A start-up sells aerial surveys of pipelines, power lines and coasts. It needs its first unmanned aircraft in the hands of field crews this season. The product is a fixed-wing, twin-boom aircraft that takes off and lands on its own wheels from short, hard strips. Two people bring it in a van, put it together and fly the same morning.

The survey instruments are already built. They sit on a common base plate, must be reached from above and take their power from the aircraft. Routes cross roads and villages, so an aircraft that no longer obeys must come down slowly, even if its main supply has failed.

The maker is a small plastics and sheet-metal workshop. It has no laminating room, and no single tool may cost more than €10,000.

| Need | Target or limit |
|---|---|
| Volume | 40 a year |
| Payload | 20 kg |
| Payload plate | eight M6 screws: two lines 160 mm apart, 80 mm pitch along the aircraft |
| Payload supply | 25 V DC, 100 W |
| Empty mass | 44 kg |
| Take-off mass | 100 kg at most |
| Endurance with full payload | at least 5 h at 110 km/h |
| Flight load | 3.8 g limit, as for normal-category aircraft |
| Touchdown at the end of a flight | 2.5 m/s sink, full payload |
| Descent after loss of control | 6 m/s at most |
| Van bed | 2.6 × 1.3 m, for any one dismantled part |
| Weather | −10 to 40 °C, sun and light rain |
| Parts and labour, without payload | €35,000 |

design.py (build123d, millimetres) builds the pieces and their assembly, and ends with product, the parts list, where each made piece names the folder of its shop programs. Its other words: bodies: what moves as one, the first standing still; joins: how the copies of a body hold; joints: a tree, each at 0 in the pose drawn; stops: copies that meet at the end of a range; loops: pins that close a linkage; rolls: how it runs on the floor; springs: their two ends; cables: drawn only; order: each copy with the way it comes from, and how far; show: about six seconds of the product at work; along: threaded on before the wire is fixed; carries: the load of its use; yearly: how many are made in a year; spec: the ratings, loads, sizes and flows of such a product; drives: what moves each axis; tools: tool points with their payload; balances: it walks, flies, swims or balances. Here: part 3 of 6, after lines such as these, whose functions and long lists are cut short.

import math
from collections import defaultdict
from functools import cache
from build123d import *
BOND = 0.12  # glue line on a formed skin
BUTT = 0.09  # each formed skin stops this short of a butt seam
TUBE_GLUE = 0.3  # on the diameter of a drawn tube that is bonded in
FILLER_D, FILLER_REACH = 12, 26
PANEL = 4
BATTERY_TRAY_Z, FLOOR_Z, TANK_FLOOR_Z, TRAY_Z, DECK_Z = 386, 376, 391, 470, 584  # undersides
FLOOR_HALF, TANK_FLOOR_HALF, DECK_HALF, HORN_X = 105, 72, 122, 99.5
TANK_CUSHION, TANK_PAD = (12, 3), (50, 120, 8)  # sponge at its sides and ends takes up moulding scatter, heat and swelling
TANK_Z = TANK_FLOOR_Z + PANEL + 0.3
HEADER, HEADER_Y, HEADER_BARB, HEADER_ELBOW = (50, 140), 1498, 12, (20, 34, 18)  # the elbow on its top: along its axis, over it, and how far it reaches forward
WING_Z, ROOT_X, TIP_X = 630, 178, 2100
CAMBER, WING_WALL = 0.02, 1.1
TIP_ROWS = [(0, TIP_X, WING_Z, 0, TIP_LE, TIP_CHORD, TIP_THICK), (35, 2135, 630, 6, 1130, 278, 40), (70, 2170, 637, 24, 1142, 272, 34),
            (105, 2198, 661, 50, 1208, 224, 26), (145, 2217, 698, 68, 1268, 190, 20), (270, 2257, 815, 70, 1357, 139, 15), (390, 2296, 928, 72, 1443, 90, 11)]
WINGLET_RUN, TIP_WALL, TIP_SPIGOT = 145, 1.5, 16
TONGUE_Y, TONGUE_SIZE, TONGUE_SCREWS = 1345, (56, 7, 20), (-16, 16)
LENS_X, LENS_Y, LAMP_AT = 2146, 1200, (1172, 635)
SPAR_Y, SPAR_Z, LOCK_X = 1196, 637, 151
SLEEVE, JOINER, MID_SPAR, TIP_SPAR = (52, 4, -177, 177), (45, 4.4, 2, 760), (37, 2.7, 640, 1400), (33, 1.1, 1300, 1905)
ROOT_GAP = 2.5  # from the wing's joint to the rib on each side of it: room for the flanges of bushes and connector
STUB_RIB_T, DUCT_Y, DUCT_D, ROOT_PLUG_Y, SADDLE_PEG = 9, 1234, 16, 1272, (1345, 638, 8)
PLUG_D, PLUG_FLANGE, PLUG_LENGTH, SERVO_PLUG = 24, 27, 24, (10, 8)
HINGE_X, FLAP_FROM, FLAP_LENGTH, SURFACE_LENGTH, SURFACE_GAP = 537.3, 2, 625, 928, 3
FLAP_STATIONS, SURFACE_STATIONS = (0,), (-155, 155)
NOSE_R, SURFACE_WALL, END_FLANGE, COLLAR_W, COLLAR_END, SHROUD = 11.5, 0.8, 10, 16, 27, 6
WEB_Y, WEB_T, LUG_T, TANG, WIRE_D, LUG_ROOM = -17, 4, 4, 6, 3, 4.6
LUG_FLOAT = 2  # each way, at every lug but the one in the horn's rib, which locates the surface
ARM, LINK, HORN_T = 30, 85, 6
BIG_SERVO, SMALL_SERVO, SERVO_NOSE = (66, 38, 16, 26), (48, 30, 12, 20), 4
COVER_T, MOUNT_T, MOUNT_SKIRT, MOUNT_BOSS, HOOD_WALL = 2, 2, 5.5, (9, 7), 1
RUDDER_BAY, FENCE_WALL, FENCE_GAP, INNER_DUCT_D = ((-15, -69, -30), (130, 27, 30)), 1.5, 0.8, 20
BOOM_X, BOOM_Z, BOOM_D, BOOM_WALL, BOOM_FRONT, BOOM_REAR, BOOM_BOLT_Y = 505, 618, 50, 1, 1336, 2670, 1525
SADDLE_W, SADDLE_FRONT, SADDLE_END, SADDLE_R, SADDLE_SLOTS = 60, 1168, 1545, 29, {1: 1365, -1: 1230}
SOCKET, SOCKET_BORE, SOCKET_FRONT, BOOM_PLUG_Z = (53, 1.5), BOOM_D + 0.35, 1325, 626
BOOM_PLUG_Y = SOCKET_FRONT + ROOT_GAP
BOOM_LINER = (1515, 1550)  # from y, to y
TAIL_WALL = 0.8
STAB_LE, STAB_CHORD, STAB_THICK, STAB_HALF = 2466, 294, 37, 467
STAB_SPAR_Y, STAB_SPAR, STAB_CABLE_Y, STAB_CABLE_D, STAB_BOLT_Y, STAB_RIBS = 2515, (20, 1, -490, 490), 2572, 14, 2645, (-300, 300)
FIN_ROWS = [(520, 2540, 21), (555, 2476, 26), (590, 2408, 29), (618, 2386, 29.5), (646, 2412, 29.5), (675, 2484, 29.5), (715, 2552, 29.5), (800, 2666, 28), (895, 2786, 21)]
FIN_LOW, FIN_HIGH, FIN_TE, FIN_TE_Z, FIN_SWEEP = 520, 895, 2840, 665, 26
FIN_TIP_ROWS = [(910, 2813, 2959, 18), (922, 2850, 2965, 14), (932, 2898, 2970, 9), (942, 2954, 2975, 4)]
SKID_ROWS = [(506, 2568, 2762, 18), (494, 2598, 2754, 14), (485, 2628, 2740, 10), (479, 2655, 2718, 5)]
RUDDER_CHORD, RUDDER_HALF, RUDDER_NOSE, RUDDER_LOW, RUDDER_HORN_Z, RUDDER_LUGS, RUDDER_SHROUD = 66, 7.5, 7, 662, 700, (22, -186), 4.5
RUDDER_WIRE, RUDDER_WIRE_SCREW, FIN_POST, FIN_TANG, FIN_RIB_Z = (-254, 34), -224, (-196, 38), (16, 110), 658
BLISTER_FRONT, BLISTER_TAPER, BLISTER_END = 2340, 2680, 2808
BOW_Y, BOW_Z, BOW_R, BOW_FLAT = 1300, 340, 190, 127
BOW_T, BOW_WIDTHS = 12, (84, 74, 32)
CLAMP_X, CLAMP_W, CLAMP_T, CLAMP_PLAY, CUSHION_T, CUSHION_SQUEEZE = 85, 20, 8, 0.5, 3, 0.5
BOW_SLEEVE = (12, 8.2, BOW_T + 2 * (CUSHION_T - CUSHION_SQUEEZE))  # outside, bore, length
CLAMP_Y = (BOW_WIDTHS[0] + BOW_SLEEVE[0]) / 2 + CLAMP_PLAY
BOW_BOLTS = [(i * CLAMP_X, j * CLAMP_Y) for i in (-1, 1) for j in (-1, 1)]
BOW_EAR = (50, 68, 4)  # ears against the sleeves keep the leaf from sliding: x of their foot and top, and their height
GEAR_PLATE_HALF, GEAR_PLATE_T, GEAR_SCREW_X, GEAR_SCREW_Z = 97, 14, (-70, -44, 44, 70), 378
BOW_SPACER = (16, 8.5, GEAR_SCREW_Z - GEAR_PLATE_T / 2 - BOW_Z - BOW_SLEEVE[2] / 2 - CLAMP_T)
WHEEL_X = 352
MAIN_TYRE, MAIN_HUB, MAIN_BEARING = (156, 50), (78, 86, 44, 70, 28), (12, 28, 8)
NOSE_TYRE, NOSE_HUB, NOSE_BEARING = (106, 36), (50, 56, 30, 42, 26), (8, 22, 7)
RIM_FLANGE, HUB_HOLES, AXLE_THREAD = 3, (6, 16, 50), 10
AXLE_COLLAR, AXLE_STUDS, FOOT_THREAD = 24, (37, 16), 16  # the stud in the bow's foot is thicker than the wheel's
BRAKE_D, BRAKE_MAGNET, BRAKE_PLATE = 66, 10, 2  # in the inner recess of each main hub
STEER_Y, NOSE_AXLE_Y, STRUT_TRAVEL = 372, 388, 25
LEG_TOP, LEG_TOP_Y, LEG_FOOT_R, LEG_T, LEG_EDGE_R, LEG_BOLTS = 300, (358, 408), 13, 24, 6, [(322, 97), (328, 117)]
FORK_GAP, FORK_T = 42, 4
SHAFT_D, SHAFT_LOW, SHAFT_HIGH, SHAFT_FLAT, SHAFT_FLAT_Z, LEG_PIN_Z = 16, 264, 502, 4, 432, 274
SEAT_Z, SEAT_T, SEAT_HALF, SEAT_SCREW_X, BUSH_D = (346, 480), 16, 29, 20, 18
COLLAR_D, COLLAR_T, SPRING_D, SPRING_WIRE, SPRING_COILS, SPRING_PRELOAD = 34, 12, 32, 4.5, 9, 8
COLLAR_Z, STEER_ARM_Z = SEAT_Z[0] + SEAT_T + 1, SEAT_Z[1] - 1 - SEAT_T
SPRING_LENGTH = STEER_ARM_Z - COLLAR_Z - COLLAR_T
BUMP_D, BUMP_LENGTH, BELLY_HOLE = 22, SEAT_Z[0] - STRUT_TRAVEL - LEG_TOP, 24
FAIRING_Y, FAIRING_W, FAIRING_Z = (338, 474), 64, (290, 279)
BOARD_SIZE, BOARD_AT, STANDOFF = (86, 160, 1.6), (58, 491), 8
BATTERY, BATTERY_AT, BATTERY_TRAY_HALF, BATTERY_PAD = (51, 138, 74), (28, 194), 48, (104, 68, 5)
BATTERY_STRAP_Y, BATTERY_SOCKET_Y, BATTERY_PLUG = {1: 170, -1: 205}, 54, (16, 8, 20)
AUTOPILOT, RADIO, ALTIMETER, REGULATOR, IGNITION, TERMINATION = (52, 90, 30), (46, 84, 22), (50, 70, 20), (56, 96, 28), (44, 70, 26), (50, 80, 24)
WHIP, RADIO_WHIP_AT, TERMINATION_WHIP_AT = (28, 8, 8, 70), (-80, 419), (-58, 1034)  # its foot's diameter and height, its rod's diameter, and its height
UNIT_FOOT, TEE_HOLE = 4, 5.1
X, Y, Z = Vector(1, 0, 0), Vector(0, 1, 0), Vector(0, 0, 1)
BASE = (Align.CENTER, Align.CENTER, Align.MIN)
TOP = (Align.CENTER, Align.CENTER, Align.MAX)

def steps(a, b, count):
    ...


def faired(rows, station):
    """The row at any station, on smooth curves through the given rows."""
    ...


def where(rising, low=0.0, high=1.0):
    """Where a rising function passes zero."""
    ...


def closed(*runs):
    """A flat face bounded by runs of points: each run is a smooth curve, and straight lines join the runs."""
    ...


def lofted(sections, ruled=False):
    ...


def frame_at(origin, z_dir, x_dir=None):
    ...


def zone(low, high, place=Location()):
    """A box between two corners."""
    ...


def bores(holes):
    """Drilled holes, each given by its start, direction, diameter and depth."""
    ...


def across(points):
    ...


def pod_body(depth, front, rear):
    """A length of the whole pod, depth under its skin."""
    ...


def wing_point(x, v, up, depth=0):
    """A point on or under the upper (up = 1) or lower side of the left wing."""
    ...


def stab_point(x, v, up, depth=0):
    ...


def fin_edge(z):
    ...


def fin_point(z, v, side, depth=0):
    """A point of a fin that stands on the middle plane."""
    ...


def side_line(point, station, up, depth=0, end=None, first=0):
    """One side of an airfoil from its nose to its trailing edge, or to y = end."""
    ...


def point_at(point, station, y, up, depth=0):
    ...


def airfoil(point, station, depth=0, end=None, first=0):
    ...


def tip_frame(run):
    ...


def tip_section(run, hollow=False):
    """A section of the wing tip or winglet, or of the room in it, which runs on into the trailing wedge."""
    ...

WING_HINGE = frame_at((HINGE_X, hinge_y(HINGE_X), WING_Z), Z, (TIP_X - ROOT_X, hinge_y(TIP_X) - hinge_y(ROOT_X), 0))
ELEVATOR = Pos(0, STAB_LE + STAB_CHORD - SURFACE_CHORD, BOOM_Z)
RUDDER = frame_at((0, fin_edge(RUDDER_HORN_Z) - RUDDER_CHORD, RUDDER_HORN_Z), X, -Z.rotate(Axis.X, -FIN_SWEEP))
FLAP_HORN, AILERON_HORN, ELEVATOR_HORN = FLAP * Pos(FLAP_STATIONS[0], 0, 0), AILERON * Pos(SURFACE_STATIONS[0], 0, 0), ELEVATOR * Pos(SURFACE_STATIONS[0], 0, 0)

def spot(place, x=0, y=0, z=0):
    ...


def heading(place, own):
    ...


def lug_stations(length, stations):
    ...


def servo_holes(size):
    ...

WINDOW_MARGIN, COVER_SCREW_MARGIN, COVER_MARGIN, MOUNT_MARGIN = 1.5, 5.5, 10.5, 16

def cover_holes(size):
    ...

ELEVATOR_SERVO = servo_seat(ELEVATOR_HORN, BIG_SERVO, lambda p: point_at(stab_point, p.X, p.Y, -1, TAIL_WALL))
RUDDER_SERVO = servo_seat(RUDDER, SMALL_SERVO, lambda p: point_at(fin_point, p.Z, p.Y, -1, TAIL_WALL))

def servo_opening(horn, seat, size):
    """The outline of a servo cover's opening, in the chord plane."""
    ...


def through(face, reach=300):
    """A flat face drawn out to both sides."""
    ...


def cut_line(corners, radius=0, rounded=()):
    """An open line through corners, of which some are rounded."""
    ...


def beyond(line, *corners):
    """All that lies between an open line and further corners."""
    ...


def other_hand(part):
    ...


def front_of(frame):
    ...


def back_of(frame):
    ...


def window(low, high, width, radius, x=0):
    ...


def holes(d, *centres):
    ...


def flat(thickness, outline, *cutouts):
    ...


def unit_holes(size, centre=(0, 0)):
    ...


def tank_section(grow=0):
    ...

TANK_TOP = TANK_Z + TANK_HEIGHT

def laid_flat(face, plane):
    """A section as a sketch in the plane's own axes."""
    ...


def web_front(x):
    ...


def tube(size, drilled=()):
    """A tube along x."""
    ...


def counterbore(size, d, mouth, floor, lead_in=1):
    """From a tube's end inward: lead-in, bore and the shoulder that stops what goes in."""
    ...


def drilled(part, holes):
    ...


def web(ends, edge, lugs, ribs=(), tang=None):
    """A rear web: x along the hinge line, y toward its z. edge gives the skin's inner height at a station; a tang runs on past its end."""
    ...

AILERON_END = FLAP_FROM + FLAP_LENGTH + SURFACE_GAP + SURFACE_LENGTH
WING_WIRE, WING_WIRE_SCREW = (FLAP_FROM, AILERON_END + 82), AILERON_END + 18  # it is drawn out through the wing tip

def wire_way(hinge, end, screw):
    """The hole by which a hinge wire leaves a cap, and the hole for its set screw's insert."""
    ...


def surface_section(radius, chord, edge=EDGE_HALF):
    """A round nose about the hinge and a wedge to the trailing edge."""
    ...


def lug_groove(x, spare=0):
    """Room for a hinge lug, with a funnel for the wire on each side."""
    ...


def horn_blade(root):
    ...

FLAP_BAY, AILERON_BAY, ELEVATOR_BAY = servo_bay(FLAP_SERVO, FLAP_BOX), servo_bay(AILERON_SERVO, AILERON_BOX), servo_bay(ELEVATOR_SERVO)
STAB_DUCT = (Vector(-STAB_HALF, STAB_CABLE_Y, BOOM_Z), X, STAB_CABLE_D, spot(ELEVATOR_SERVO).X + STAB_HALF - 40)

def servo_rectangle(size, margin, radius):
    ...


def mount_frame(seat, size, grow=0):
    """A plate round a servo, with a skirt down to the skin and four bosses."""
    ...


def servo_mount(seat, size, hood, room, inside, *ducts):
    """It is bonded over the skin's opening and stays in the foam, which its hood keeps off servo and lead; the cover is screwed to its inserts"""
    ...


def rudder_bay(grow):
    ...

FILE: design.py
@cache
def make_left_rudder_servo_mount():
    """Its hood is a tray on the inner skin. Its rim ends just short of the other skin and the rib, so that it never props them, and a bead of sealant closes that gap."""
    inside = lofted([airfoil(fin_point, z, TAIL_WALL + BOND, fin_edge(z) - RUDDER_CHORD) for z in FIN_STATIONS[8:]])
    above_rib = zone((-50, 2000, FIN_RIB_Z + PANEL / 2 + FENCE_GAP), (50, 3200, FIN_HIGH))
    room = rudder_bay(0) & Pos(FENCE_WALL, 0, 0) * inside
    return servo_mount(RUDDER_SERVO, SMALL_SERVO, [rudder_bay(FENCE_WALL)], [room], inside & Pos(-FENCE_GAP, 0, 0) * inside & above_rib)


def make_right_rudder_servo_mount():
    return other_hand(make_left_rudder_servo_mount())


@cache
def make_servo_cover(size):
    reach = size[2] + 1
    return flat(COVER_T, servo_rectangle(size, COVER_MARGIN, 5), window(-reach, reach, 6, 2.5, -1), holes(3.4, *cover_holes(size), *servo_holes(size)))


@cache
def make_left_boom_saddle():
    """Sits on the joiner between two ribs, and fairs the boom into the wing."""
    sides = (BOOM_X - SADDLE_W / 2, BOOM_X + SADDLE_W / 2)
    with BuildPart() as flush:  # fills the slots in both skins
        add(lofted([airfoil(wing_point, x) for x in (sides[0] - 5, sides[1] + 5)], True))
        with BuildPart(mode=Mode.INTERSECT):
            for up, front in SADDLE_SLOTS.items():
                with BuildSketch(Plane.XY.offset(WING_Z)):
                    add(window(front + 0.3, SADDLE_END, SADDLE_W, 6, BOOM_X))
                extrude(amount=up * 60)
    with BuildPart() as saddle:
        add(lofted([airfoil(wing_point, x, WING_WALL + BOND, SADDLE_SLOTS[1] + 12) for x in sides], True))
        add(zone((0, SADDLE_FRONT, 0), (1000, 2000, 1000)), mode=Mode.INTERSECT)
        add(flush.part)
        with BuildSketch(Plane.XY.offset(BOOM_Z).shift_origin((BOOM_X, 0, BOOM_Z))):
            with BuildLine():
                nose, shoulder = SADDLE_SLOTS[-1] + 8, SOCKET_FRONT - 2
                Polyline((SADDLE_R, shoulder), (SADDLE_R, SADDLE_END - 40), (SADDLE_R - 1, SADDLE_END), (0, SADDLE_END), (0, nose), (6, nose))
                TangentArc((SADDLE_R, shoulder), (6, nose), tangent=(0, -1))
            make_face()
        revolve(axis=Axis((BOOM_X, 0, BOOM_Z), Y))
        with Locations((BOOM_X, BOOM_BOLT_Y, BOOM_Z)):
            Cylinder(7, 2 * SADDLE_R + 2)
        add(bores([((sides[0] - 5, *SADDLE_PEG[:2]), X, SADDLE_PEG[2], SADDLE_W + 10)]))
        with BuildSketch(Plane.YZ.offset(BOOM_X)):  # cable way
            add(window(SPAR_Z - 17, SPAR_Z + 14, 84, 10, DUCT_Y + 34))
        extrude(amount=SADDLE_W, both=True, mode=Mode.SUBTRACT)
        with BuildSketch(Plane.YZ.offset(BOOM_X)):  # between its cheeks it is hollow
            Polygon((SPAR_Y + 30, SPAR_Z - 24), (SPAR_Y + 62, SPAR_Z - 26), (SPAR_Y + 92, BOOM_Z - 19), (SOCKET_FRONT - 14, BOOM_Z - 19), (SOCKET_FRONT - 14, SPAR_Z + 13), (SPAR_Y + 30, SPAR_Z + 24), align=None)
        extrude(amount=SADDLE_W / 2 - 16, both=True, mode=Mode.SUBTRACT)
        add(bores([((0, SPAR_Y, SPAR_Z), X, JOINER[0] + TUBE_GLUE, 1000), ((BOOM_X, SOCKET_FRONT, BOOM_Z), Y, SOCKET[0] + TUBE_GLUE, 300),
                   ((BOOM_X, SOCKET_FRONT + 1, BOOM_PLUG_Z), -Y, PLUG_D + 0.2, PLUG_LENGTH + 12), ((BOOM_X, BOOM_BOLT_Y, BOOM_Z - 40), Z, 6.4, 80)]), mode=Mode.SUBTRACT)
    return saddle.part


def make_right_boom_saddle():
    return other_hand(make_left_boom_saddle())


SOCKET_TUBE = (*SOCKET, SOCKET_FRONT, SADDLE_END)
SOCKET_HOLES = [(Vector(SOCKET[0] / 2, 0, BOOM_BOLT_Y), -X, 6.2, SOCKET[0] + 4)]
SOCKET_INSIDE = counterbore(SOCKET_TUBE, SOCKET_BORE, SADDLE_END, SOCKET_FRONT, 0.7)[:3]


def make_boom_socket():
    return drilled(turned([(SOCKET[0], SOCKET_FRONT), (SOCKET[0], SADDLE_END), *SOCKET_INSIDE]), SOCKET_HOLES)


TONGUE = Location(tip_frame(WINGLET_RUN)) * Pos(TONGUE_Y, 2, 0)
TONGUE_SEATS = (-7, 9)  # of the screws' heads and of their inserts, from the tongue's middle


@cache
def tip_body():
    return lofted([tip_section((WINGLET_RUN - 0.1) * (1 - math.cos(angle)) / 2) for angle in steps(0, math.pi, 17)])


@cache
def make_left_wing_tip():
    corner = lambda margin: zone((LENS_X - margin, 1000, 500), (2400, LENS_Y + margin, 800))
    with BuildPart() as room:
        add(lofted([tip_section(run, True) for run in steps(2, WINGLET_RUN - 32, 10)], True))
        add(corner(3), mode=Mode.SUBTRACT)
        add(zone((AILERON_END, -6, -30), (WING_WIRE[1] + 30, 6, 60), WING_HINGE), mode=Mode.SUBTRACT)  # a web round the hinge wire
        add(bores([(spot(WING_HINGE, AILERON_END + 40, -8, 4), heading(WING_HINGE, Y), 4.5, 16)]))  # the powder runs out from behind it
    with BuildPart() as tip:
        add(tip_body())
        add(Solid.extrude(airfoil(wing_point, TIP_X, WING_WALL + BOND, web_front(TIP_X) - 4), -X * TIP_SPIGOT))
        add(room.part, mode=Mode.SUBTRACT)
        add(Solid.extrude(airfoil(wing_point, TIP_X + 3, WING_WALL + BOND + TIP_WALL, web_front(TIP_X) - 7, 0.26), -X * (TIP_SPIGOT + 4)), mode=Mode.SUBTRACT)
        add(corner(0), mode=Mode.SUBTRACT)
        add(bores([((LENS_X + 1, *LAMP_AT), -X, 3.6, 8)]), mode=Mode.SUBTRACT)
        add(wire_way(WING_HINGE, WING_WIRE[1], WING_WIRE_SCREW), mode=Mode.SUBTRACT)
        add(bores([(spot(WING_HINGE, WING_WIRE[1] - 12), spot(WING_HINGE, 1) - spot(WING_HINGE), 9, 50)]), mode=Mode.SUBTRACT)  # pliers grip the wire here
        with Locations(TONGUE):
            Box(*(s + 0.4 for s in TONGUE_SIZE), align=TOP, mode=Mode.SUBTRACT)
        for x in TONGUE_SCREWS:
            screw = TONGUE * Pos(x, 0, -TONGUE_SIZE[2] / 2)
            way = spot(screw, y=1) - spot(screw)
            add(bores([(spot(screw, y=TONGUE_SEATS[0]), -way, 7, 20), (spot(screw, y=-20), way, 3.4, 20), (spot(screw), way, 4, 25)]), mode=Mode.SUBTRACT)
    return tip.part


def make_right_wing_tip():
    return other_hand(make_left_wing_tip())


@cache
def make_left_lens():
    with BuildPart() as room:
        add(lofted([tip_section(run, True) for run in steps(30, 76, 6)], True))
        add(zone((LENS_X - 1, 1000, 500), (2400, LENS_Y - 2, 800)), mode=Mode.INTERSECT)
    with BuildPart() as lens:
        add(tip_body())
        add(zone((LENS_X + 0.1, 1000, 500), (2400, LENS_Y - 0.1, 800)), mode=Mode.INTERSECT)
        add(room.part, mode=Mode.SUBTRACT)  # the lamp stands free in it
    return lens.part


def make_right_lens():
    return other_hand(make_left_lens())


@cache
def make_left_winglet():
    top = TIP_ROWS[-1][0]
    with BuildPart() as winglet:
        add(lofted([tip_section(run) for run in steps(WINGLET_RUN, top, 5)]))
        add(lofted([tip_section(run, True) for run in steps(WINGLET_RUN + 6, top - 8, 5)]), mode=Mode.SUBTRACT)
        with Locations(TONGUE):
            Box(*TONGUE_SIZE, align=TOP)
            with Locations(*[Pos(x, 0, -TONGUE_SIZE[2] / 2) * Rot(90, 0, 0) for x in TONGUE_SCREWS]):
                Cylinder(1.7, 10, mode=Mode.SUBTRACT)
            with Locations((-36, 0, 0), (36, 0, 0)):  # the powder runs out here
                Cylinder(3, 20, mode=Mode.SUBTRACT)
    return winglet.part


def make_right_winglet():
    return other_hand(make_left_winglet())


# ---------------------------------------------------------------- Tail

BOOM_TUBE = (BOOM_D, BOOM_WALL, BOOM_FRONT, BOOM_REAR)
BOOM_HOLES = [(Vector(BOOM_BOLT_Y, 0, BOOM_D / 2), -Z, 6.2, BOOM_D + 4), (Vector(STAB_SPAR_Y, BOOM_D / 2, 0), -Y, STAB_SPAR[0] + 0.2, 16),
              (Vector(STAB_CABLE_Y, BOOM_D / 2, 0), -Y, STAB_CABLE_D, 12), (Vector(STAB_BOLT_Y, BOOM_D / 2, 0), -Y, 5.2, BOOM_D + 4),
              (Vector(STAB_BOLT_Y, -BOOM_D / 2, 0), Y, 8.2, 10)]
BOOM_SPACER = (8, 5.2, BOOM_D - BOOM_WALL - 0.3)  # keeps the stabilizer's bolt from crushing the boom
BLISTER_R = BOOM_D / 2 + 0.15 + TAIL_WALL


def make_boom():
    return tube(BOOM_TUBE, BOOM_HOLES)


def make_boom_bung():
    """Carries the plug."""
    nose, spigot = BOOM_PLUG_Y + ROOT_GAP - BOOM_FRONT, BOOM_D - 2 * BOOM_WALL - 0.2
    with BuildPart() as bung:
        add(turned([(0, nose), (BOOM_D - 5, nose), (BOOM_D - 0.4, 0), (spigot, 0), (spigot, 7.5), (spigot - 1, 8), (0, 8)]))
        with Locations((0, BOOM_PLUG_Z - BOOM_Z)):
            Hole(PLUG_D / 2 + 0.1)
    return bung.part


def make_boom_liner():
    """Keeps the thin boom round at its bolt and at the socket's mouth."""
    with BuildPart() as liner:
        Cylinder(BOOM_D / 2 - BOOM_WALL - 0.15, BOOM_LINER[1] - BOOM_LINER[0], align=BASE)
        chamfer(liner.edges().filter_by(GeomType.CIRCLE), 0.5)
        with BuildSketch():  # cable ways, on both sides of a web round the bolt
            Circle(BOOM_D / 2 - BOOM_WALL - 4)
            Rectangle(12, BOOM_D, mode=Mode.SUBTRACT)
            Rectangle(BOOM_D, 3, mode=Mode.SUBTRACT)
        extrude(amount=BOOM_LINER[1] - BOOM_LINER[0], mode=Mode.SUBTRACT)
        add(bores([((0, -BOOM_D / 2, BOOM_BOLT_Y - BOOM_LINER[0]), Y, 6.4, BOOM_D)]), mode=Mode.SUBTRACT)
    return liner.part


def blister(depth, front=BLISTER_FRONT):
    """The fin's swelling round the boom."""
    r, tail = BLISTER_R - depth, (5 - depth, BLISTER_END - 3)
    with BuildPart() as body:
        with BuildSketch(Plane.XY.offset(BOOM_Z)):
            with BuildLine():
                Polyline((-r, BLISTER_TAPER), (-r, front), (0, front), (0, tail[1] + tail[0] * 0.7))
                TangentArc((0, tail[1] + tail[0] * 0.7), (-tail[0], tail[1]), tangent=(-1, 0))
                TangentArc((-r, BLISTER_TAPER), (-tail[0], tail[1]), tangent=(0, 1))
            make_face()
        revolve(axis=Axis((0, 0, BOOM_Z), Y))
    return body.part


FIN_STATIONS = steps(FIN_LOW - 30, FIN_HIGH + 30, 36)


def fin_half(depth, past=0):
    """The +x half of a fin with its blister, depth under the skin; it runs on at its open ends, and may reach past the middle plane."""
    def section(z):
        line = side_line(fin_point, z, 1, depth)
        if past:
            return closed(line, [Vector(-past, line[-1].Y + 2 * past, z)], [Vector(-past, line[0].Y - 0.1 * past, z)])
        return closed(line, [Vector(0, line[-1].Y, z)])
    blade = lofted([section(z) for z in FIN_STATIONS])
    return blade + (blister(depth, BLISTER_FRONT - 16 - depth) & zone((-past, 2000, 0), (100, 3000, 1000)))


@cache
def fin_room():
    return fin_half(TAIL_WALL, 4)


@cache
def fin_shell():
    return (fin_half(0) & zone((BUTT, BLISTER_FRONT, FIN_LOW), (100, 3100, FIN_HIGH))) - fin_room()


def fin_cut():
    """The rear edge of a fin skin: the trailing edge, then forward under the rudder and up its hinge line."""
    shroud = lambda z: fin_edge(z) - RUDDER_CHORD - RUDDER_SHROUD / math.cos(math.radians(FIN_SWEEP))
    corners = [(fin_edge(FIN_LOW - 8) - 0.5, FIN_LOW - 8), (fin_edge(RUDDER_LOW) - 0.5, RUDDER_LOW), (shroud(RUDDER_LOW), RUDDER_LOW), (shroud(FIN_HIGH + 8), FIN_HIGH + 8)]
    return cut_line([(0, y, z) for y, z in corners], 2.2, (2,))


def fin_holes(inner):
    """Drilled in the +x half."""
    sizes = [(STAB_BOLT_Y, 5.5), (STAB_SPAR_Y, STAB_SPAR[0] + 0.5), (STAB_CABLE_Y, STAB_CABLE_D)] if inner else [(STAB_BOLT_Y, 10)]
    return [(Vector(BLISTER_R + 1, y, BOOM_Z), -X, d, 14) for y, d in sizes]

@cache
def make_fin_skin(inner):
    """The +x half: the left fin's outer skin, or the right fin's inner one."""
    with BuildPart() as skin:
        add(fin_shell())
        add(beyond(fin_cut(), (0, 3100, FIN_HIGH + 8), (0, 3100, FIN_LOW - 8)), mode=Mode.SUBTRACT)
        add(bores(fin_holes(inner)), mode=Mode.SUBTRACT)
        if inner:
            add(through(servo_opening(RUDDER, RUDDER_SERVO, SMALL_SERVO)), mode=Mode.SUBTRACT)
    return skin.part


def make_mirrored_fin_skin(inner):
    return other_hand(make_fin_skin(inner))


def post_front(z):
    return fin_edge(z) - RUDDER_CHORD + (WEB_Y - WEB_T - 0.1) / math.cos(math.radians(FIN_SWEEP))


def make_fin_rib(number):
    """Rib 1 lies ahead of the post."""
    low, high = FIN_RIB_Z - PANEL / 2, FIN_RIB_Z + PANEL / 2
    if number == 1:
        return flat(PANEL, laid_flat(airfoil(fin_point, high, TAIL_WALL + BOND, post_front(low)), Plane.XY), window(2610, 2700, 14, 6))
    back = post_front(high) + (WEB_T + 0.2) / math.cos(math.radians(FIN_SWEEP))
    first = where(lambda v: fin_point(low, v, 1, TAIL_WALL + BOND).Y - back)
    return flat(PANEL, laid_flat(airfoil(fin_point, low, TAIL_WALL + BOND, fin_edge(low) - 30, first), Plane.XY))


@cache
def make_fin_post():
    """The fin's spar."""
    edge = lambda u, up: point_at(fin_point, (p := spot(RUDDER, u, WEB_Y)).Z, p.Y, up, TAIL_WALL + BOND).X
    return web((FIN_POST[0], FIN_POST[1] + 4), edge, RUDDER_LUGS, tang=FIN_TANG)


@cache
def make_fin_root():
    """Plugs into the boom's end, lines the blister, and takes the fin post."""
    (width, foot), wall, spigot = FIN_TANG, 1.5, BOOM_D - 2 * BOOM_WALL - 0.2
    slot = lambda grow: zone((0, WEB_Y - WEB_T - grow, -width / 2 - grow), (foot + grow, WEB_Y + grow, width / 2 + grow), RUDDER)
    with BuildPart() as root:
        add(blister(TAIL_WALL + BOND, BOOM_REAR + 0.2))
        add(zone((-50, BOOM_REAR, 500), (50, 2738, 700)), mode=Mode.INTERSECT)
        add(bores([((0, BOOM_REAR - 16, BOOM_Z), Y, spigot, 17)]))
        add(blister(TAIL_WALL + BOND + wall, BOOM_REAR + 2) - slot(2.5), mode=Mode.SUBTRACT)
        add(bores([((0, BOOM_REAR - 17, BOOM_Z), Y, spigot - 2 * wall, 20), ((0, BOOM_REAR + 14, BOOM_Z), Z, 13, 40)]), mode=Mode.SUBTRACT)  # cable way
        add(slot(BOND), mode=Mode.SUBTRACT)
    return root.part


@cache
def make_left_fin_foam():
    with BuildPart() as foam:
        add(lofted([airfoil(fin_point, z, TAIL_WALL + 2 * BOND, post_front(z) - BOND) for z in FIN_STATIONS[8:]]))
        add(zone((-50, 2000, FIN_RIB_Z + PANEL / 2 + BOND), (50, 3200, FIN_HIGH - 8 - BOND)), mode=Mode.INTERSECT)
        add([mount_frame(RUDDER_SERVO, SMALL_SERVO, BOND), rudder_bay(FENCE_WALL + BOND)], mode=Mode.SUBTRACT)  # the servo's bay is open to the boom
        add([zone((u - 3, WEB_Y - WEB_T - 4, -4), (u + 3, WEB_Y, 4), RUDDER) for u in RUDDER_LUGS], mode=Mode.SUBTRACT)
    return foam.part


def make_right_fin_foam():
    return other_hand(make_left_fin_foam())


@cache
def make_ventral_foam():
    with BuildPart() as foam:
        add(lofted([airfoil(fin_point, z, TAIL_WALL + 2 * BOND, fin_edge(z) - 30) for z in steps(FIN_LOW + 8 + BOND, BOOM_Z - BLISTER_R - 1, 7)]))
    return foam.part


def fin_cap(base, rows, spigot):
    """Closes the fin at one end, and plugs into it."""
    root = [fin_point(base, v, 1) for v in steps(0, 1, 21)]
    le, te, thick = root[0].Y, root[-1].Y, faired(FIN_ROWS, base)[1]
    way = math.copysign(1, rows[0][0] - base)
    lines = [[Vector(max(p.X * t / thick, 0.5 * bool(k)), a + (p.Y - le) * (b - a) / (te - le), z) for k, p in enumerate(root)] for z, a, b, t in [(base + 0.1 * way, le, te, thick), *rows]]
    hollow = [k for k, p in enumerate(root) if le + 15 < p.Y < spigot - 5]
    rooms = [[line[k] - X * (TAIL_WALL + 1.6) for k in hollow] for line in ([p - Z * way * 9 for p in root], *lines[:3])]
    with BuildPart() as cap:
        add(lofted([closed(line[::-1], across(line)) for line in lines]))
        add(Solid.extrude(Pos(0, 0, 0.1 * way) * airfoil(fin_point, base, TAIL_WALL + BOND, spigot, 0.2), -Z * way * 8))
        add(lofted([closed(line[::-1], across(line)) for line in rooms], True), mode=Mode.SUBTRACT)
    return cap.part


@cache
def make_fin_tip():
    with BuildPart() as tip:
        add(fin_cap(FIN_HIGH, FIN_TIP_ROWS, post_front(FIN_HIGH - 10)))
        add(wire_way(RUDDER, RUDDER_WIRE[0], RUDDER_WIRE_SCREW), mode=Mode.SUBTRACT)
    return tip.part


@cache
def make_skid():
    return fin_cap(FIN_LOW, SKID_ROWS, fin_edge(FIN_LOW) - 36)


@cache
def make_left_rudder():
    """In the frame of its hinge line, with the horn at x = 0."""
    chord = RUDDER_CHORD * math.cos(math.radians(FIN_SWEEP))
    with BuildPart() as rudder:
        with BuildSketch(Plane.YZ):
            add(surface_section(RUDDER_NOSE, chord))
            Polygon((6.5, 5.2), (6.5, -5.2), (45, -1.1), (45, 1.1), align=None, mode=Mode.SUBTRACT)
        extrude(amount=300, both=True)
        with BuildSketch(Plane.YZ):  # solid under the horn
            add(surface_section(RUDDER_NOSE - 0.5, chord - 25, 3))
        extrude(amount=HORN_T, both=True)
        add(zone((-50, 2000, RUDDER_LOW + 3), (50, 3200, FIN_HIGH - 2), RUDDER.inverse()), mode=Mode.INTERSECT)
        add(horn_blade(RUDDER_NOSE - 0.5))
        add([lug_groove(x, spare) for x, spare in zip(RUDDER_LUGS, (0, LUG_FLOAT))], mode=Mode.SUBTRACT)
        add(bores([((RUDDER_WIRE[1] + 0.3, 0, 0), -X, WIRE_D + 0.3, 300)]), mode=Mode.SUBTRACT)
    return rudder.part


def make_right_rudder():
    return other_hand(make_left_rudder())


@cache
def make_stabilizer_skin(up):
    with BuildPart() as skin:
        end = spot(ELEVATOR, y=-SHROUD).Y
        add(Solid.extrude(closed(side_line(stab_point, -STAB_HALF, up, 0, end), side_line(stab_point, -STAB_HALF, up, TAIL_WALL, end)[::-1]), X * 2 * STAB_HALF))
        add(zone((-600, 2000, BOOM_Z - BUTT), (600, 3000, BOOM_Z + BUTT)), mode=Mode.SUBTRACT)
        if up < 0:
            add(through(servo_opening(ELEVATOR_HORN, ELEVATOR_SERVO, BIG_SERVO)), mode=Mode.SUBTRACT)
    return skin.part


STAB_PLANE = Plane(origin=(0, STAB_SPAR_Y, BOOM_Z), x_dir=Y, z_dir=X)
STAB_WEB_FRONT = spot(ELEVATOR, y=WEB_Y - WEB_T).Y


@cache
def make_stabilizer_rib():
    with BuildSketch() as outline:
        add(laid_flat(airfoil(stab_point, 0, TAIL_WALL + BOND, STAB_WEB_FRONT), STAB_PLANE))
        with Locations((STAB_WEB_FRONT - STAB_SPAR_Y, 0)):
            Rectangle(2 * WEB_T, TANG)  # its tenon in the web
    return flat(PANEL, outline.sketch, holes(STAB_SPAR[0] + 0.2, (0, 0)), window(-9, 9, 90, 8, 75))


@cache
def make_stabilizer_foam():
    half = STAB_HALF - 10 - BOND
    with BuildPart() as foam:
        add(Solid.extrude(airfoil(stab_point, -half, TAIL_WALL + BOND, STAB_WEB_FRONT - BOND), X * 2 * half))
        for x in STAB_RIBS:
            with BuildSketch(STAB_PLANE.offset(x)):
                Rectangle(600, 100)
                add(window(-8.8, 8.8, 89.6, 8, 75), mode=Mode.SUBTRACT)
            extrude(amount=PANEL / 2 + BOND, both=True, mode=Mode.SUBTRACT)
        add(bores([((-STAB_HALF, STAB_SPAR_Y, BOOM_Z), X, STAB_SPAR[0] + 2 * BOND, 2 * STAB_HALF), STAB_DUCT]), mode=Mode.SUBTRACT)
        add([mount_frame(ELEVATOR_SERVO, BIG_SERVO, BOND), *ELEVATOR_BAY(HOOD_WALL + BOND)], mode=Mode.SUBTRACT)
        add([zone((u - 3, WEB_Y - WEB_T - 4, -4), (u + 3, WEB_Y, 4), ELEVATOR) for u in SURFACE_STATIONS], mode=Mode.SUBTRACT)
    return foam.part


def make_stabilizer_web():
    edge = lambda u, up: point_at(stab_point, u, spot(ELEVATOR, y=WEB_Y).Y, up, TAIL_WALL + BOND).Z - BOOM_Z
    return web((0.3 - STAB_HALF, STAB_HALF - 0.3), edge, lug_stations(SURFACE_LENGTH, SURFACE_STATIONS), STAB_RIBS)


def make_stabilizer_spar():
    return tube(STAB_SPAR)


CAP_FACE = BOOM_X - BLISTER_R - 0.4


@cache
def make_stabilizer_cap():
    """The left end of the stabilizer, which sits on the fin's blister; turned over, it is the right end."""
    with BuildPart() as pockets:
        add(Solid.extrude(airfoil(stab_point, CAP_FACE - 2, TAIL_WALL + 1.7, spot(ELEVATOR, y=52).Y), -X * 30))
        for front, rear in ((STAB_SPAR_Y - STAB_SPAR[0] / 2 - 3, STAB_SPAR_Y + STAB_SPAR[0] / 2 + 3), (STAB_BOLT_Y - 8, STAB_WEB_FRONT - 2), (spot(ELEVATOR, y=-5).Y, spot(ELEVATOR, y=5).Y)):
            add(zone((0, front, 500), (600, rear, 700)), mode=Mode.SUBTRACT)  # webs round spar, bolt and hinge wire
    with BuildPart() as cap:
        add(Solid.extrude(airfoil(stab_point, STAB_HALF + 0.1), X * 21))
        add(Solid.extrude(airfoil(stab_point, STAB_HALF + 1, TAIL_WALL + BOND, STAB_WEB_FRONT - 4), -X * 11))
        add(Pos(BOOM_X, 0, 0) * blister(-0.4), mode=Mode.SUBTRACT)
        add(pockets.part, mode=Mode.SUBTRACT)
        sizes = (STAB_SPAR_Y, STAB_SPAR[0] + 0.2, 60), (STAB_CABLE_Y, STAB_CABLE_D, 60), (STAB_BOLT_Y, 6, 38), (spot(ELEVATOR).Y, WIRE_D + 0.3, 60)
        add(bores([((BOOM_X, y, BOOM_Z), -X, d, depth) for y, d, depth in sizes]), mode=Mode.SUBTRACT)
    return cap.part


# ---------------------------------------------------------------- Landing gear

BOW_AXLE_DROP = BOW_Z - BOW_R - MAIN_TYRE[0] / 2
BOW_FOOT = BOW_FLAT + BOW_R * math.pi / 2 + BOW_AXLE_DROP  # along the leaf, from its middle to an axle


def bow_root():
    """The leaf's flat middle, which has no holes."""
    (foot, top, high), half = BOW_EAR, BOW_WIDTHS[0] / 2
    corners = [(foot, half), (top, half + high), (CLAMP_X, half + high), (CLAMP_X, half), (CLAMP_X + CLAMP_W / 2, half), (BOW_FLAT, BOW_WIDTHS[1] / 2)]
    edge = [(-x, y) for x, y in corners[::-1]] + corners
    with BuildSketch() as outline:
        Polygon(*[(x, -y) for x, y in edge], *edge[::-1], align=None)
        add(holes(BOW_SLEEVE[0] + 2 * CLAMP_PLAY, *BOW_BOLTS), mode=Mode.SUBTRACT)
    return outline.sketch


def make_main_bow():
    """The leaf tapers as its bending moment falls. It rocks 5.5 degrees in its clamps, and takes a sink of 3 m/s at the landing mass of 68.5 kg. Its middle plane's crown is the origin."""
    _, shoulder, foot = BOW_WIDTHS

    def section(angle):
        way = Vector(math.sin(angle), 0, math.cos(angle))
        plane = Plane(origin=X * BOW_FLAT + (way - Z) * BOW_R, x_dir=Y, z_dir=Y.cross(way))
        return Face.make_rect(shoulder + (foot - shoulder) * angle / (math.pi / 2), BOW_T, plane)

    with BuildPart() as bow:
        add(lofted([section(angle) for angle in steps(0, math.pi / 2, 13)]))
        with BuildSketch(Plane.YZ.offset(BOW_FLAT + BOW_R).shift_origin((BOW_FLAT + BOW_R, 0, -BOW_R - BOW_AXLE_DROP))):
            Rectangle(foot, BOW_AXLE_DROP, align=(Align.CENTER, Align.MIN))
            Circle(foot / 2)
            Circle(FOOT_THREAD / 2 + 0.1, mode=Mode.SUBTRACT)
        extrude(amount=BOW_T / 2, both=True)
        mirror(about=Plane.YZ)
        extrude(bow_root(), amount=BOW_T / 2, both=True)
    return bow.part


CLAMP_HOLES = [(Vector(0, side * CLAMP_Y, CLAMP_T / 2), -Z, BOW_SPACER[1], CLAMP_T + 4) for side in (1, -1)]


def make_bow_clamp():
    with BuildPart() as clamp:
        extrude(window(-CLAMP_Y - 8.5, CLAMP_Y + 8.5, CLAMP_W, 6), amount=CLAMP_T / 2, both=True)
        add(bores(CLAMP_HOLES), mode=Mode.SUBTRACT)
    return clamp.part


def make_bow_cushion():
    return flat(CUSHION_T, window(-BOW_WIDTHS[0] / 2, BOW_WIDTHS[0] / 2, CLAMP_W, 1))


GEAR_PLATE_Y = back_of("Rear spar frame") - BOW_Y, front_of("Bow frame") - BOW_Y
GEAR_PLATE_HOLES = [(Vector(x, y, 0), way, 5, 15) for x in GEAR_SCREW_X for y, way in zip(GEAR_PLATE_Y, (Y, -Y))]  # M5


def make_gear_plate():
    with BuildPart() as plate:
        with BuildSketch():
            add(window(*GEAR_PLATE_Y, 2 * GEAR_PLATE_HALF, 4))
            RectangleRounded(2 * CLAMP_X, 2 * CLAMP_Y - 20, 8, mode=Mode.SUBTRACT)
            add(window(GEAR_PLATE_Y[0] + 19, 0, 2 * CLAMP_X - 24, 8), mode=Mode.SUBTRACT)
            with Locations(*BOW_BOLTS):
                Circle(4, mode=Mode.SUBTRACT)  # M8
        extrude(amount=GEAR_PLATE_T / 2, both=True)
        add(bores(GEAR_PLATE_HOLES), mode=Mode.SUBTRACT)
    return plate.part


def turned(profile):
    """A round piece about z from its outline, given as diameter and z."""
    with BuildPart() as part:
        with BuildSketch(Plane.XZ):
            Polygon(*[(d / 2, z) for d, z in profile], align=None)
        revolve(axis=Axis.Z)
    return part.part


def make_spacer(size):
    outside, bore, length = size
    with BuildPart() as part:
        Cylinder(outside / 2, length, align=BASE)
        chamfer(part.edges().filter_by(GeomType.CIRCLE), 0.3)
        Hole(bore / 2)
    return part.part


def hub_bore(hub, bearing):
    """Half of a hub's inside, from its face to its middle: recess, lead-in, bearing seat and shoulder."""
    _, _, width, recess, seats = hub
    seat = bearing[1] - 0.01  # M7
    return [(recess, width / 2), (recess, seats / 2), (seat + 1, seats / 2), (seat, seats / 2 - 0.5), (seat, seats / 2 - bearing[2]), (bearing[1] - 3, seats / 2 - bearing[2])]


def wheel_hub(hub, bearing):
    rim, flange, width, *_ = hub
    half = [(rim, width / 2 - RIM_FLANGE), (flange, width / 2 - RIM_FLANGE), (flange, width / 2 - 0.5), (flange - 1, width / 2), *hub_bore(hub, bearing)]
    return turned(half + [(d, -z) for d, z in half[::-1]])


def make_main_hub():
    count, d, pcd = HUB_HOLES
    with BuildPart() as hub:
        add(wheel_hub(MAIN_HUB, MAIN_BEARING))
        with PolarLocations(pcd / 2, count):
            Hole(d / 2)
    return hub.part


def make_nose_hub():
    return wheel_hub(NOSE_HUB, NOSE_BEARING)


BOW_FACE = BOW_FLAT + BOW_R + BOW_T / 2
AXLE_SHOULDER = WHEEL_X - MAIN_HUB[4] / 2 - BOW_FACE - BRAKE_PLATE
AXLE_SEAT_END = AXLE_SHOULDER + MAIN_HUB[4] - 0.5
# From the face that clamps the brake to the bow: the stud through both, and the wheel's side with collar, bearing seat and thread
AXLE_INBOARD = [(FOOT_THREAD - 2.4, -AXLE_STUDS[0]), (FOOT_THREAD, 1.2 - AXLE_STUDS[0]), (FOOT_THREAD, 0), (AXLE_COLLAR - 0.6, 0), (AXLE_COLLAR, 0.3)]
AXLE_OUTBOARD = [(AXLE_COLLAR, AXLE_SHOULDER - 4), (AXLE_COLLAR - 8, AXLE_SHOULDER), (MAIN_BEARING[0], AXLE_SHOULDER), (MAIN_BEARING[0], AXLE_SEAT_END - 0.5), (MAIN_BEARING[0] - 1, AXLE_SEAT_END),
                 (AXLE_THREAD, AXLE_SEAT_END), (AXLE_THREAD, AXLE_SEAT_END + AXLE_STUDS[1] - 1.2), (AXLE_THREAD - 2.4, AXLE_SEAT_END + AXLE_STUDS[1])]


def make_main_axle():
    return turned([(0, AXLE_INBOARD[0][1]), *AXLE_INBOARD, *AXLE_OUTBOARD, (0, AXLE_OUTBOARD[-1][1])])


# Rings: outside, bore, length
MAIN_SPACER = (16, 12.2, MAIN_HUB[4] - 2 * MAIN_BEARING[2])
NOSE_SPACER = (12, 8.2, NOSE_HUB[4] - 2 * NOSE_BEARING[2])
AXLE_SPACER = (12, 8.2, (FORK_GAP - NOSE_HUB[4]) / 2)
FORK_SPACER = (12, 5.2, (FORK_GAP - LEG_T) / 2)
BUMP_STOP = (BUMP_D, SHAFT_D, BUMP_LENGTH)
COLLAR = (COLLAR_D, SHAFT_D, COLLAR_T)
COLLAR_HOLES = [(Vector(COLLAR_D / 2, 0, COLLAR_T / 2), -X, 4, COLLAR_D + 3)]
SHAFT_FIT = SHAFT_D - 0.05
SHAFT_HOLES = [(Vector(SHAFT_D / 2, 0, z), -X, 4, SHAFT_D + 3) for z in (LEG_PIN_Z, COLLAR_Z + COLLAR_T / 2)]


def make_spring_collar():
    with BuildPart() as collar:
        add(make_spacer(COLLAR))
        add(bores(COLLAR_HOLES), mode=Mode.SUBTRACT)
    return collar.part


def make_strut_shaft():
    with BuildPart() as shaft:
        with Locations((0, 0, SHAFT_LOW)):
            Cylinder(SHAFT_FIT / 2, SHAFT_HIGH - SHAFT_LOW, align=BASE)
        add(zone((-10, -10, SHAFT_FLAT_Z), (10, -SHAFT_FLAT, SHAFT_HIGH)), mode=Mode.SUBTRACT)  # the steering arm slides on this flat
        add(bores(SHAFT_HOLES), mode=Mode.SUBTRACT)
    return shaft.part


def make_strut_spring():
    with BuildPart() as spring:
        Cylinder(SPRING_D / 2, SPRING_LENGTH, align=BASE)
        Hole(SPRING_D / 2 - SPRING_WIRE)
    return spring.part


SEAT_BACK = front_of("Strut frame") - STEER_Y
SEAT_HOLES = [(Vector(side * SEAT_SCREW_X, SEAT_BACK, 0), -Y, 6, 14) for side in (1, -1)]  # M6


def make_strut_seat():
    with BuildPart() as seat:
        with BuildSketch() as outline:
            Polygon((-SEAT_HALF, SEAT_BACK), (-SEAT_HALF, 14), (-14, -16), (14, -16), (SEAT_HALF, 14), (SEAT_HALF, SEAT_BACK), align=None)
            fillet(outline.vertices().filter_by(lambda v: v.Y < 15), 10)
            Circle(BUSH_D / 2, mode=Mode.SUBTRACT)
        extrude(amount=SEAT_T / 2, both=True)
        add(bores(SEAT_HOLES), mode=Mode.SUBTRACT)
    return seat.part


def hull(*circles):
    """The outline stretched round circles, which are given anticlockwise as centre and radius."""
    def tangent(a, b):
        run = Vector(b[0]) - Vector(a[0])
        return run.normalized().rotate(Axis.Z, -math.degrees(math.acos((a[1] - b[1]) / run.length)))

    edges = []
    for before, this, after in zip(circles[-1:] + circles[:-1], circles, circles[1:] + circles[:1]):
        (centre, r), arrive, leave = this, tangent(before, this), tangent(this, after)
        edges.append(Edge.make_tangent_arc(Vector(centre) + arrive * r, Z.cross(arrive), Vector(centre) + leave * r))
        edges.append(Edge.make_line(Vector(centre) + leave * r, Vector(after[0]) + leave * after[1]))
    return Face(Wire(edges))


STEER_HUB_D, STEER_BLADE_T, STEER_BORE_D, STEER_FLAT, STEER_RELIEF_D = 26, 4, SHAFT_D + 0.02, SHAFT_FLAT + 0.04, 4.2
STEER_RELIEFS = [(side * 7.3, -SHAFT_FLAT + 0.6) for side in (1, -1)]  # they free the shaft's corners, so that the flats bear on each other


def make_steering_arm():
    with BuildPart() as arm:
        with BuildSketch():
            add(hull(((0, 0), COLLAR_D / 2), ((ARM, 0), 5)))
        extrude(amount=STEER_BLADE_T)
        Cylinder(STEER_HUB_D / 2, SEAT_T, align=BASE)
        with BuildSketch():
            Circle(STEER_BORE_D / 2)
            with Locations((0, -STEER_FLAT)):
                Rectangle(20, 20, align=(Align.CENTER, Align.MAX), mode=Mode.SUBTRACT)
            with Locations(*STEER_RELIEFS):
                Circle(STEER_RELIEF_D / 2)
            with Locations((ARM, 0)):
                Circle(1.5)  # M3
        extrude(amount=SEAT_T, mode=Mode.SUBTRACT)
    return arm.part


LEG_HOLES = [(Vector(STEER_Y, LEG_TOP, 0), -Y, SHAFT_D, LEG_TOP - SHAFT_LOW + 2)]


def leg_outline():
    """The side view: x is the aircraft's y, y its z."""
    front, rear = LEG_TOP_Y
    with BuildSketch() as outline:
        add(hull((LEG_BOLTS[0], LEG_FOOT_R), (((front + rear) / 2, LEG_TOP), (rear - front) / 2 - 1)))
        with Locations((0, LEG_TOP)):
            Rectangle(1000, 100, align=(Align.CENTER, Align.MIN), mode=Mode.SUBTRACT)
    return outline.sketch


def make_nose_leg():
    with BuildPart() as leg:
        with BuildSketch():
            add(leg_outline())
        extrude(amount=LEG_T / 2, both=True)
        fillet(leg.edges().filter_by(lambda e: abs(e.center().Z) > 1 and e.center().Y < LEG_TOP - 1), LEG_EDGE_R)
        with Locations(*LEG_BOLTS):
            Hole(2.6)
        with Locations((STEER_Y, LEG_PIN_Z)):
            Hole(2)
        add(bores(LEG_HOLES), mode=Mode.SUBTRACT)
    return leg.part


NOSE_AXLE = (NOSE_AXLE_Y, NOSE_TYRE[0] / 2)


def make_fork_plate():
    return flat(FORK_T, hull((LEG_BOLTS[0], 8), (NOSE_AXLE, 10), (LEG_BOLTS[1], 8)), holes(5.3, *LEG_BOLTS), holes(8.3, NOSE_AXLE))


def make_gear_fairing():
    (front, rear), (high, low) = FAIRING_Y, FAIRING_Z
    with BuildPart() as fairing:
        with BuildSketch(Plane.XY.offset(low - 5)):
            add(window(front, rear, FAIRING_W, 10))
        extrude(amount=80)
        sole = Location((0, front, high), (math.degrees(math.atan2(low - high, rear - front)), 0, 0))
        split(bisect_by=Plane(sole))
        with BuildPart(mode=Mode.SUBTRACT):
            with BuildSketch(Plane.XY.offset(low - 5)):
                add(window(front + 2, rear - 2, FAIRING_W - 4, 8))
            extrude(amount=90)
            add(zone((-50, LEG_TOP_Y[1] + 6 - front, -30), (50, 200, 2), sole), mode=Mode.SUBTRACT)  # a floor behind the leg
        add(pod_body(-BOND, front - 20, rear + 20), mode=Mode.SUBTRACT)
    return fairing.part


# ---------------------------------------------------------------- Bought parts

HEADS = {"ISO4762": {3: (5.5, 3), 4: (7, 4), 5: (8.5, 5), 6: (10, 6), 8: (13, 8)}, "ISO7380": {3: (5.7, 1.65), 4: (7.6, 2.2), 5: (9.5, 2.75), 6: (10.5, 3.3)}}
NUTS = {3: (5.5, 4), 4: (7, 5), 5: (8, 6.2), 6: (10, 7), 8: (13, 9.2), 10: (16, 11.4), 12: (18, 13.5), 16: (24, 16)}
WASHERS = {3: (3.2, 7, 0.5), 5: (5.3, 10, 1), 6: (6.4, 12, 1.6), 8: (8.4, 16, 1.6), 10: (10.5, 20, 2), 16: (17, 30, 3)}
WEDGE_WASHERS = {5: (9, 5.4, 1.8), 6: (10.8, 6.5, 1.8)}  # outside, bore, thickness of the pair
NUT_PLATES = {4: (12, 1.2, 7.5, 5), 6: (18, 1.5, 10, 7)}  # flange, its thickness, barrel, height
TEE_NUT = (10, 0.8, 5, 3.8)  # flange, its thickness, barrel, its length


@cache
def make_screw(standard, d, length):
    across_head, high = HEADS[standard][d]
    with BuildPart() as screw:
        Cylinder(across_head / 2, high, align=BASE)
        fillet(screw.edges().sort_by(Axis.Z)[-1], high * (0.8 if standard == "ISO7380" else 0.1))
        Cylinder(d / 2, length, align=TOP)
        with BuildSketch(Plane.XY.offset(high)):
            RegularPolygon(across_head * 0.22, 6)
        extrude(amount=-high * 0.55, mode=Mode.SUBTRACT)
    return screw.part


@cache
def make_nut(d, height=None):
    flats, high = NUTS[d]
    with BuildPart() as nut:
        with BuildSketch():
            RegularPolygon(flats / 2, 6, major_radius=False)
        extrude(amount=height or high * 0.65)
        if not height:
            Cylinder(flats * 0.46, high, align=BASE)
        Hole(d / 2)
    return nut.part


@cache
def make_sleeve(outside, bore, length, align=BASE):
    """A washer, an insert, a bearing's ring or, without a bore, a pin or rod."""
    with BuildPart() as part:
        Cylinder(outside / 2, length, align=align)
        if bore:
            Hole(bore / 2)
    return part.part


@cache
def make_washer(d):
    bore, outside, thickness = WASHERS[d]
    return make_sleeve(outside, bore, thickness)


@cache
def make_bearing_ring(size, outer):
    bore, outside, width = size
    parting = bore + 0.32 * (outside - bore)
    seal = outside - 0.25 * (outside - bore)
    half = [(parting + 0.1, 0.4), (seal, 0.4), (seal, 0), (outside, 0)] if outer else [(bore, 0), (parting, 0)]
    return turned(half + [(d, width - z) for d, z in half[::-1]])


def make_flanged_bush():
    return turned([(SHAFT_D + 0.04, 1), (24, 1), (24, 0), (BUSH_D, 0), (BUSH_D, -SEAT_T), (SHAFT_D + 0.04, -SEAT_T)])


@cache
def make_nut_plate(d):
    flange, thickness, barrel, high = NUT_PLATES[d]
    return turned([(d, 0), (flange, 0), (flange, -thickness), (barrel, -thickness), (barrel, -high), (d, -high)])


@cache
def make_tee_nut():
    flange, thickness, barrel, length = TEE_NUT
    return turned([(3, thickness), (flange, thickness), (flange, 0), (barrel, 0), (barrel, -length), (3, -length)])


def make_spring_pin(length):
    with BuildPart() as pin:
        Cylinder(2, length, align=TOP)
        chamfer(pin.edges().filter_by(GeomType.CIRCLE), 0.75, 0.4)
        Hole(1.2)
        Box(0.48, 4, length, align=(Align.CENTER, Align.MAX, Align.MAX), mode=Mode.SUBTRACT)
    return pin.part


def make_standoff():
    with BuildPart() as standoff:
        Cylinder(0.59 * 5.5, STANDOFF, align=BASE)
        chamfer(standoff.edges().filter_by(GeomType.CIRCLE), 0.44)
        with BuildSketch():
            RegularPolygon(5.5 / 2, 6, major_radius=False, rotation=30)
        extrude(amount=STANDOFF, mode=Mode.INTERSECT)
        Hole(1.5)
    return standoff.part


def make_tyre(tyre, hub):
    (outside, width), (rim, flange, hub_width, *_) = tyre, hub
    bead, bore = hub_width / 2 - RIM_FLANGE, rim - 2  # stretched on to the rim
    with BuildPart() as part:
        with BuildSketch(Plane.XZ):
            with BuildLine():
                heel, wall = (flange / 2 + 0.5, bead), ((outside + flange) / 4, width / 2)
                Polyline((heel[0], -bead), (bore / 2, -bead), (bore / 2, bead), heel)
                Spline(heel, wall, (outside / 2 - 4, width * 0.3), (outside / 2, 0), (outside / 2 - 4, -width * 0.3), (wall[0], -wall[1]), (heel[0], -bead))
            make_face()
            with Locations((outside / 2, width * 0.14), (outside / 2, -width * 0.14)):
                Rectangle(5, 1.6, mode=Mode.SUBTRACT)  # tread grooves
        revolve(axis=Axis.Z)
    return part.part


def servo_lead(size):
    return Vector(SERVO_NOSE, 9 - size[1], 0)


@cache
def make_servo_case(size):
    """The output's axis is x, and the arm turns at x = -1."""
    length, ahead, behind, thick = size
    with BuildPart() as case:
        add(zone((SERVO_NOSE, -ahead, -thick / 2), (SERVO_NOSE + length, behind, thick / 2)))
        fillet(case.edges().filter_by(Axis.X), 2)
        add(bores([((SERVO_NOSE, 0, 0), X, 8.1, 8), (servo_lead(size), X, 8, 5)]), mode=Mode.SUBTRACT)
        add(bores([((x, y, side * thick / 2), -Z * side, 3, 7) for x, y in servo_holes(size) for side in (1, -1)]), mode=Mode.SUBTRACT)
    return case.part


@cache
def make_servo_output(shaft=8, reach=SERVO_NOSE + 8):
    """A splined shaft with its arm, which points to -z."""
    with BuildPart() as output:
        with BuildSketch(Plane.YZ.offset(-HORN_T / 2)):
            add(hull(((0, 0), 7), ((0, -ARM), 4.5)))
            with Locations((0, -ARM)):
                Circle(1.5, mode=Mode.SUBTRACT)  # M3
        extrude(amount=4)
        add(bores([((0, 0, 0), X, shaft, reach - 0.1)]))
    return output.part


ROD_END_REACH, ROD_END_THREAD, BALL_D, BALL_W, ROD_LENGTH, JAM_NUT = 21, 10, 7.94, 6, 60, 1.5


@cache
def make_rod_end():
    with BuildPart() as body:
        Cylinder(6, 4.5, rotation=(90, 0, 0))
        fillet(body.edges().filter_by(GeomType.CIRCLE), 0.675)
        with Locations((0, 0, -ROD_END_REACH)):
            Cylinder(3.25, ROD_END_REACH - BALL_D / 4 - 3, align=BASE)
        with BuildSketch(Plane.XY.offset(-ROD_END_REACH)):
            RegularPolygon(3.5, 6, major_radius=False)
        extrude(amount=3)
        with Locations((0, 0, -ROD_END_REACH)):
            Cylinder(1.5, ROD_END_THREAD, align=BASE, mode=Mode.SUBTRACT)
        with Locations((0, 2.25, 0), (0, -2.25, 0)):
            Cylinder(BALL_D * 0.35 + 1.8, 0.45, rotation=(90, 0, 0), mode=Mode.SUBTRACT)
        Sphere(BALL_D / 2 + 0.03, mode=Mode.SUBTRACT)
    return body.part


@cache
def make_rod_end_ball():
    with BuildPart() as ball:
        Sphere(BALL_D / 2)
        Box(BALL_D, BALL_W, BALL_D, mode=Mode.INTERSECT)
        Cylinder(1.5, BALL_W, rotation=(90, 0, 0), mode=Mode.SUBTRACT)
    return ball.part


@cache
def make_connector(plug):
    """The two halves meet at z = 0, and stand on their flanges. A flat keys them; the plug's cone centres the socket's floating insert."""
    way, flat_y = (1, 7) if plug else (-1, 7.8)
    with BuildPart() as nose:
        add(turned([(0, -9), (14, -9), (17, -7), (17, 1), (0, 1)] if plug else [(0, -10.5), (18.5, -10.5), (18.5, -2.5), (22, 0), (0, 0)]))
        add(zone((-20, flat_y, -20), (20, 20, 2)), mode=Mode.SUBTRACT)
    with BuildPart() as half:
        with Locations(frame_at((0, 0, way * 0.5), Z * way)):
            Cylinder(PLUG_FLANGE / 2, ROOT_GAP - 0.5, align=BASE)
            Cylinder(PLUG_D / 2, PLUG_LENGTH - 0.5, align=BASE)
        add(nose.part, mode=Mode.ADD if plug else Mode.SUBTRACT)
    return half.part


def make_servo_plug():
    """In its servo's frame; the lead leaves it forward."""
    d, length = SERVO_PLUG
    with BuildPart() as plug:
        add(bores([((0, 0, 0), X, 8, 4), ((0, 0, 0), -X, d, length), ((-length / 2, 0, 0), -Y, 6, d / 2 + 2)]))
    return plug.part


def make_unit(size, sockets=3):
    """A boxed unit that stands on z = 0, with four counterbored holes for M3 and a row of sockets at each end."""
    width, length, height = size
    with BuildPart() as box:
        Box(*size, align=BASE)
        fillet(box.edges().filter_by(Axis.Z), 4)
        with Locations((0, 0, height)):
            with GridLocations(6, 0, int(width / 6) - 2, 1):
                Box(3, length - 16, 4, mode=Mode.SUBTRACT)  # cooling ribs
        add(bores([(unit_socket(size, k, end) - Y * end * 5, Y * end, 9, 5) for k in range(-(sockets // 2), sockets // 2 + 1) for end in (1, -1)]))
        add(bores([((x, y, z), Z, d, height) for x, y in unit_holes(size) for z, d in ((0, 3.4), (UNIT_FOOT, 6))]), mode=Mode.SUBTRACT)
    return box.part


PITOT_PORT = Vector(0, -AUTOPILOT[1] / 2 - 5, AUTOPILOT[2] / 2 + 9)


def make_autopilot():
    """Its middle front socket takes the static line, and the nipple over it the pitot line."""
    with BuildPart() as unit:
        add(make_unit(AUTOPILOT))
        add(bores([(PITOT_PORT, Y, 4, 5)]))
    return unit.part


def unit_socket(size, k, end):
    return Vector(13 * k, end * (size[1] / 2 + 5), size[2] / 2)


def make_battery():
    with BuildPart() as pack:
        Box(*BATTERY, align=BASE)
        fillet(pack.edges().filter_by(Axis.Y), 3)
        with Locations((0, BATTERY_SOCKET_Y, BATTERY[2])):
            Box(*BATTERY_PLUG[:2], 8, align=TOP, mode=Mode.SUBTRACT)
    return pack.part


def make_block(size):
    with BuildPart() as block:
        Box(*size, align=BASE)
    return block.part


def make_tank_cushion():
    """A strip along one side of a frame's opening."""
    width, thickness = TANK_CUSHION
    with BuildPart() as strip:
        with BuildSketch():
            add(tank_section(thickness))
            add(tank_section(), mode=Mode.SUBTRACT)
            add(Polygon((TANK_FLOOR_HALF + 4, TANK_Z - 10), (200, TANK_Z - 10), (200, TANK_TOP + 10), (HORN_X + 10, TANK_TOP + 10), align=None, mode=Mode.PRIVATE), mode=Mode.INTERSECT)
        extrude(amount=width / 2, both=True)
    return strip.part


def make_header_tank():
    """About z, with x aft and y up. It is filled at its +z end, and feeds from its middle through the other; the elbow on top leads to the tank, and takes the air away."""
    (d, length), (along, high, reach) = HEADER, HEADER_ELBOW
    half = lambda barb: [(0, length / 2 + HEADER_BARB), (barb, length / 2 + HEADER_BARB), (barb, length / 2), (d - 12, length / 2), (d, length / 2 - 6)]
    with BuildPart() as tank:
        add(turned(half(8) + [(d, -z) for d, z in half(5)[::-1]]))
        add(bores([((0, 0, along), Y, 11, high + 5.5), ((0, high, along), -X, 8, reach)]))
    return tank.part

def round_header(grow):
    """Over the header tank, and through two slots under the deck; y runs up."""
    half, low = HEADER[0] / 2 - 4, DECK_Z
    return hull(((half, low), 0.1 + grow), ((0, DECK_Z + PANEL + HEADER[0] / 2), HEADER[0] / 2 + 0.1 + grow), ((-half, low), 0.1 + grow))


COCK_REACH, COCK_PORTS = 30, 7


def make_fuel_cock():
    """Its lever lies outside the skin at z = 0; both barbs point inward."""
    with BuildPart() as cock:
        add(turned([(0, 1.5), (17, 1.5), (18, 0), (FILLER_D, 0), (FILLER_D, -12), (0, -12)]))
        with Locations((0, 0, 1.5)):
            Box(4, 22, 7, align=BASE)
        add(bores([((0, side * COCK_PORTS / 2, -12), -Z, 4.5, COCK_REACH - 12) for side in (1, -1)]))
    return cock.part


def make_loom_clip():
    """A ring about y on a foot that sticks to the skin at z = 0."""
    with BuildPart() as clip:
        Box(12, 12, 3, align=TOP)
        with Locations((0, 0, -15)):
            Cylinder(13, 8, rotation=(90, 0, 0))
            Cylinder(11.5, 8, rotation=(90, 0, 0), mode=Mode.SUBTRACT)
    return clip.part


def make_whip():
    foot, high, rod, length = WHIP
    return turned([(0, 0), (foot, 0), (foot, high - 2), (rod, high), (rod, length - 2), (rod - 4, length), (0, length)])


def make_brake_magnet():
    """About the axle, from the bow's face; two lugs straddle the bow's foot above it."""
    with BuildPart() as magnet:
        add(turned([(FOOT_THREAD + 0.2, 0), (BRAKE_D, 0), (BRAKE_D, BRAKE_MAGNET), (AXLE_COLLAR + 2, BRAKE_MAGNET), (AXLE_COLLAR + 2, BRAKE_PLATE), (FOOT_THREAD + 0.2, BRAKE_PLATE)]))
        with Locations(*[(side * (BOW_WIDTHS[2] / 2 + 2.6), 18) for side in (1, -1)]):
            Box(5, 10, 8, align=TOP)
    return magnet.part
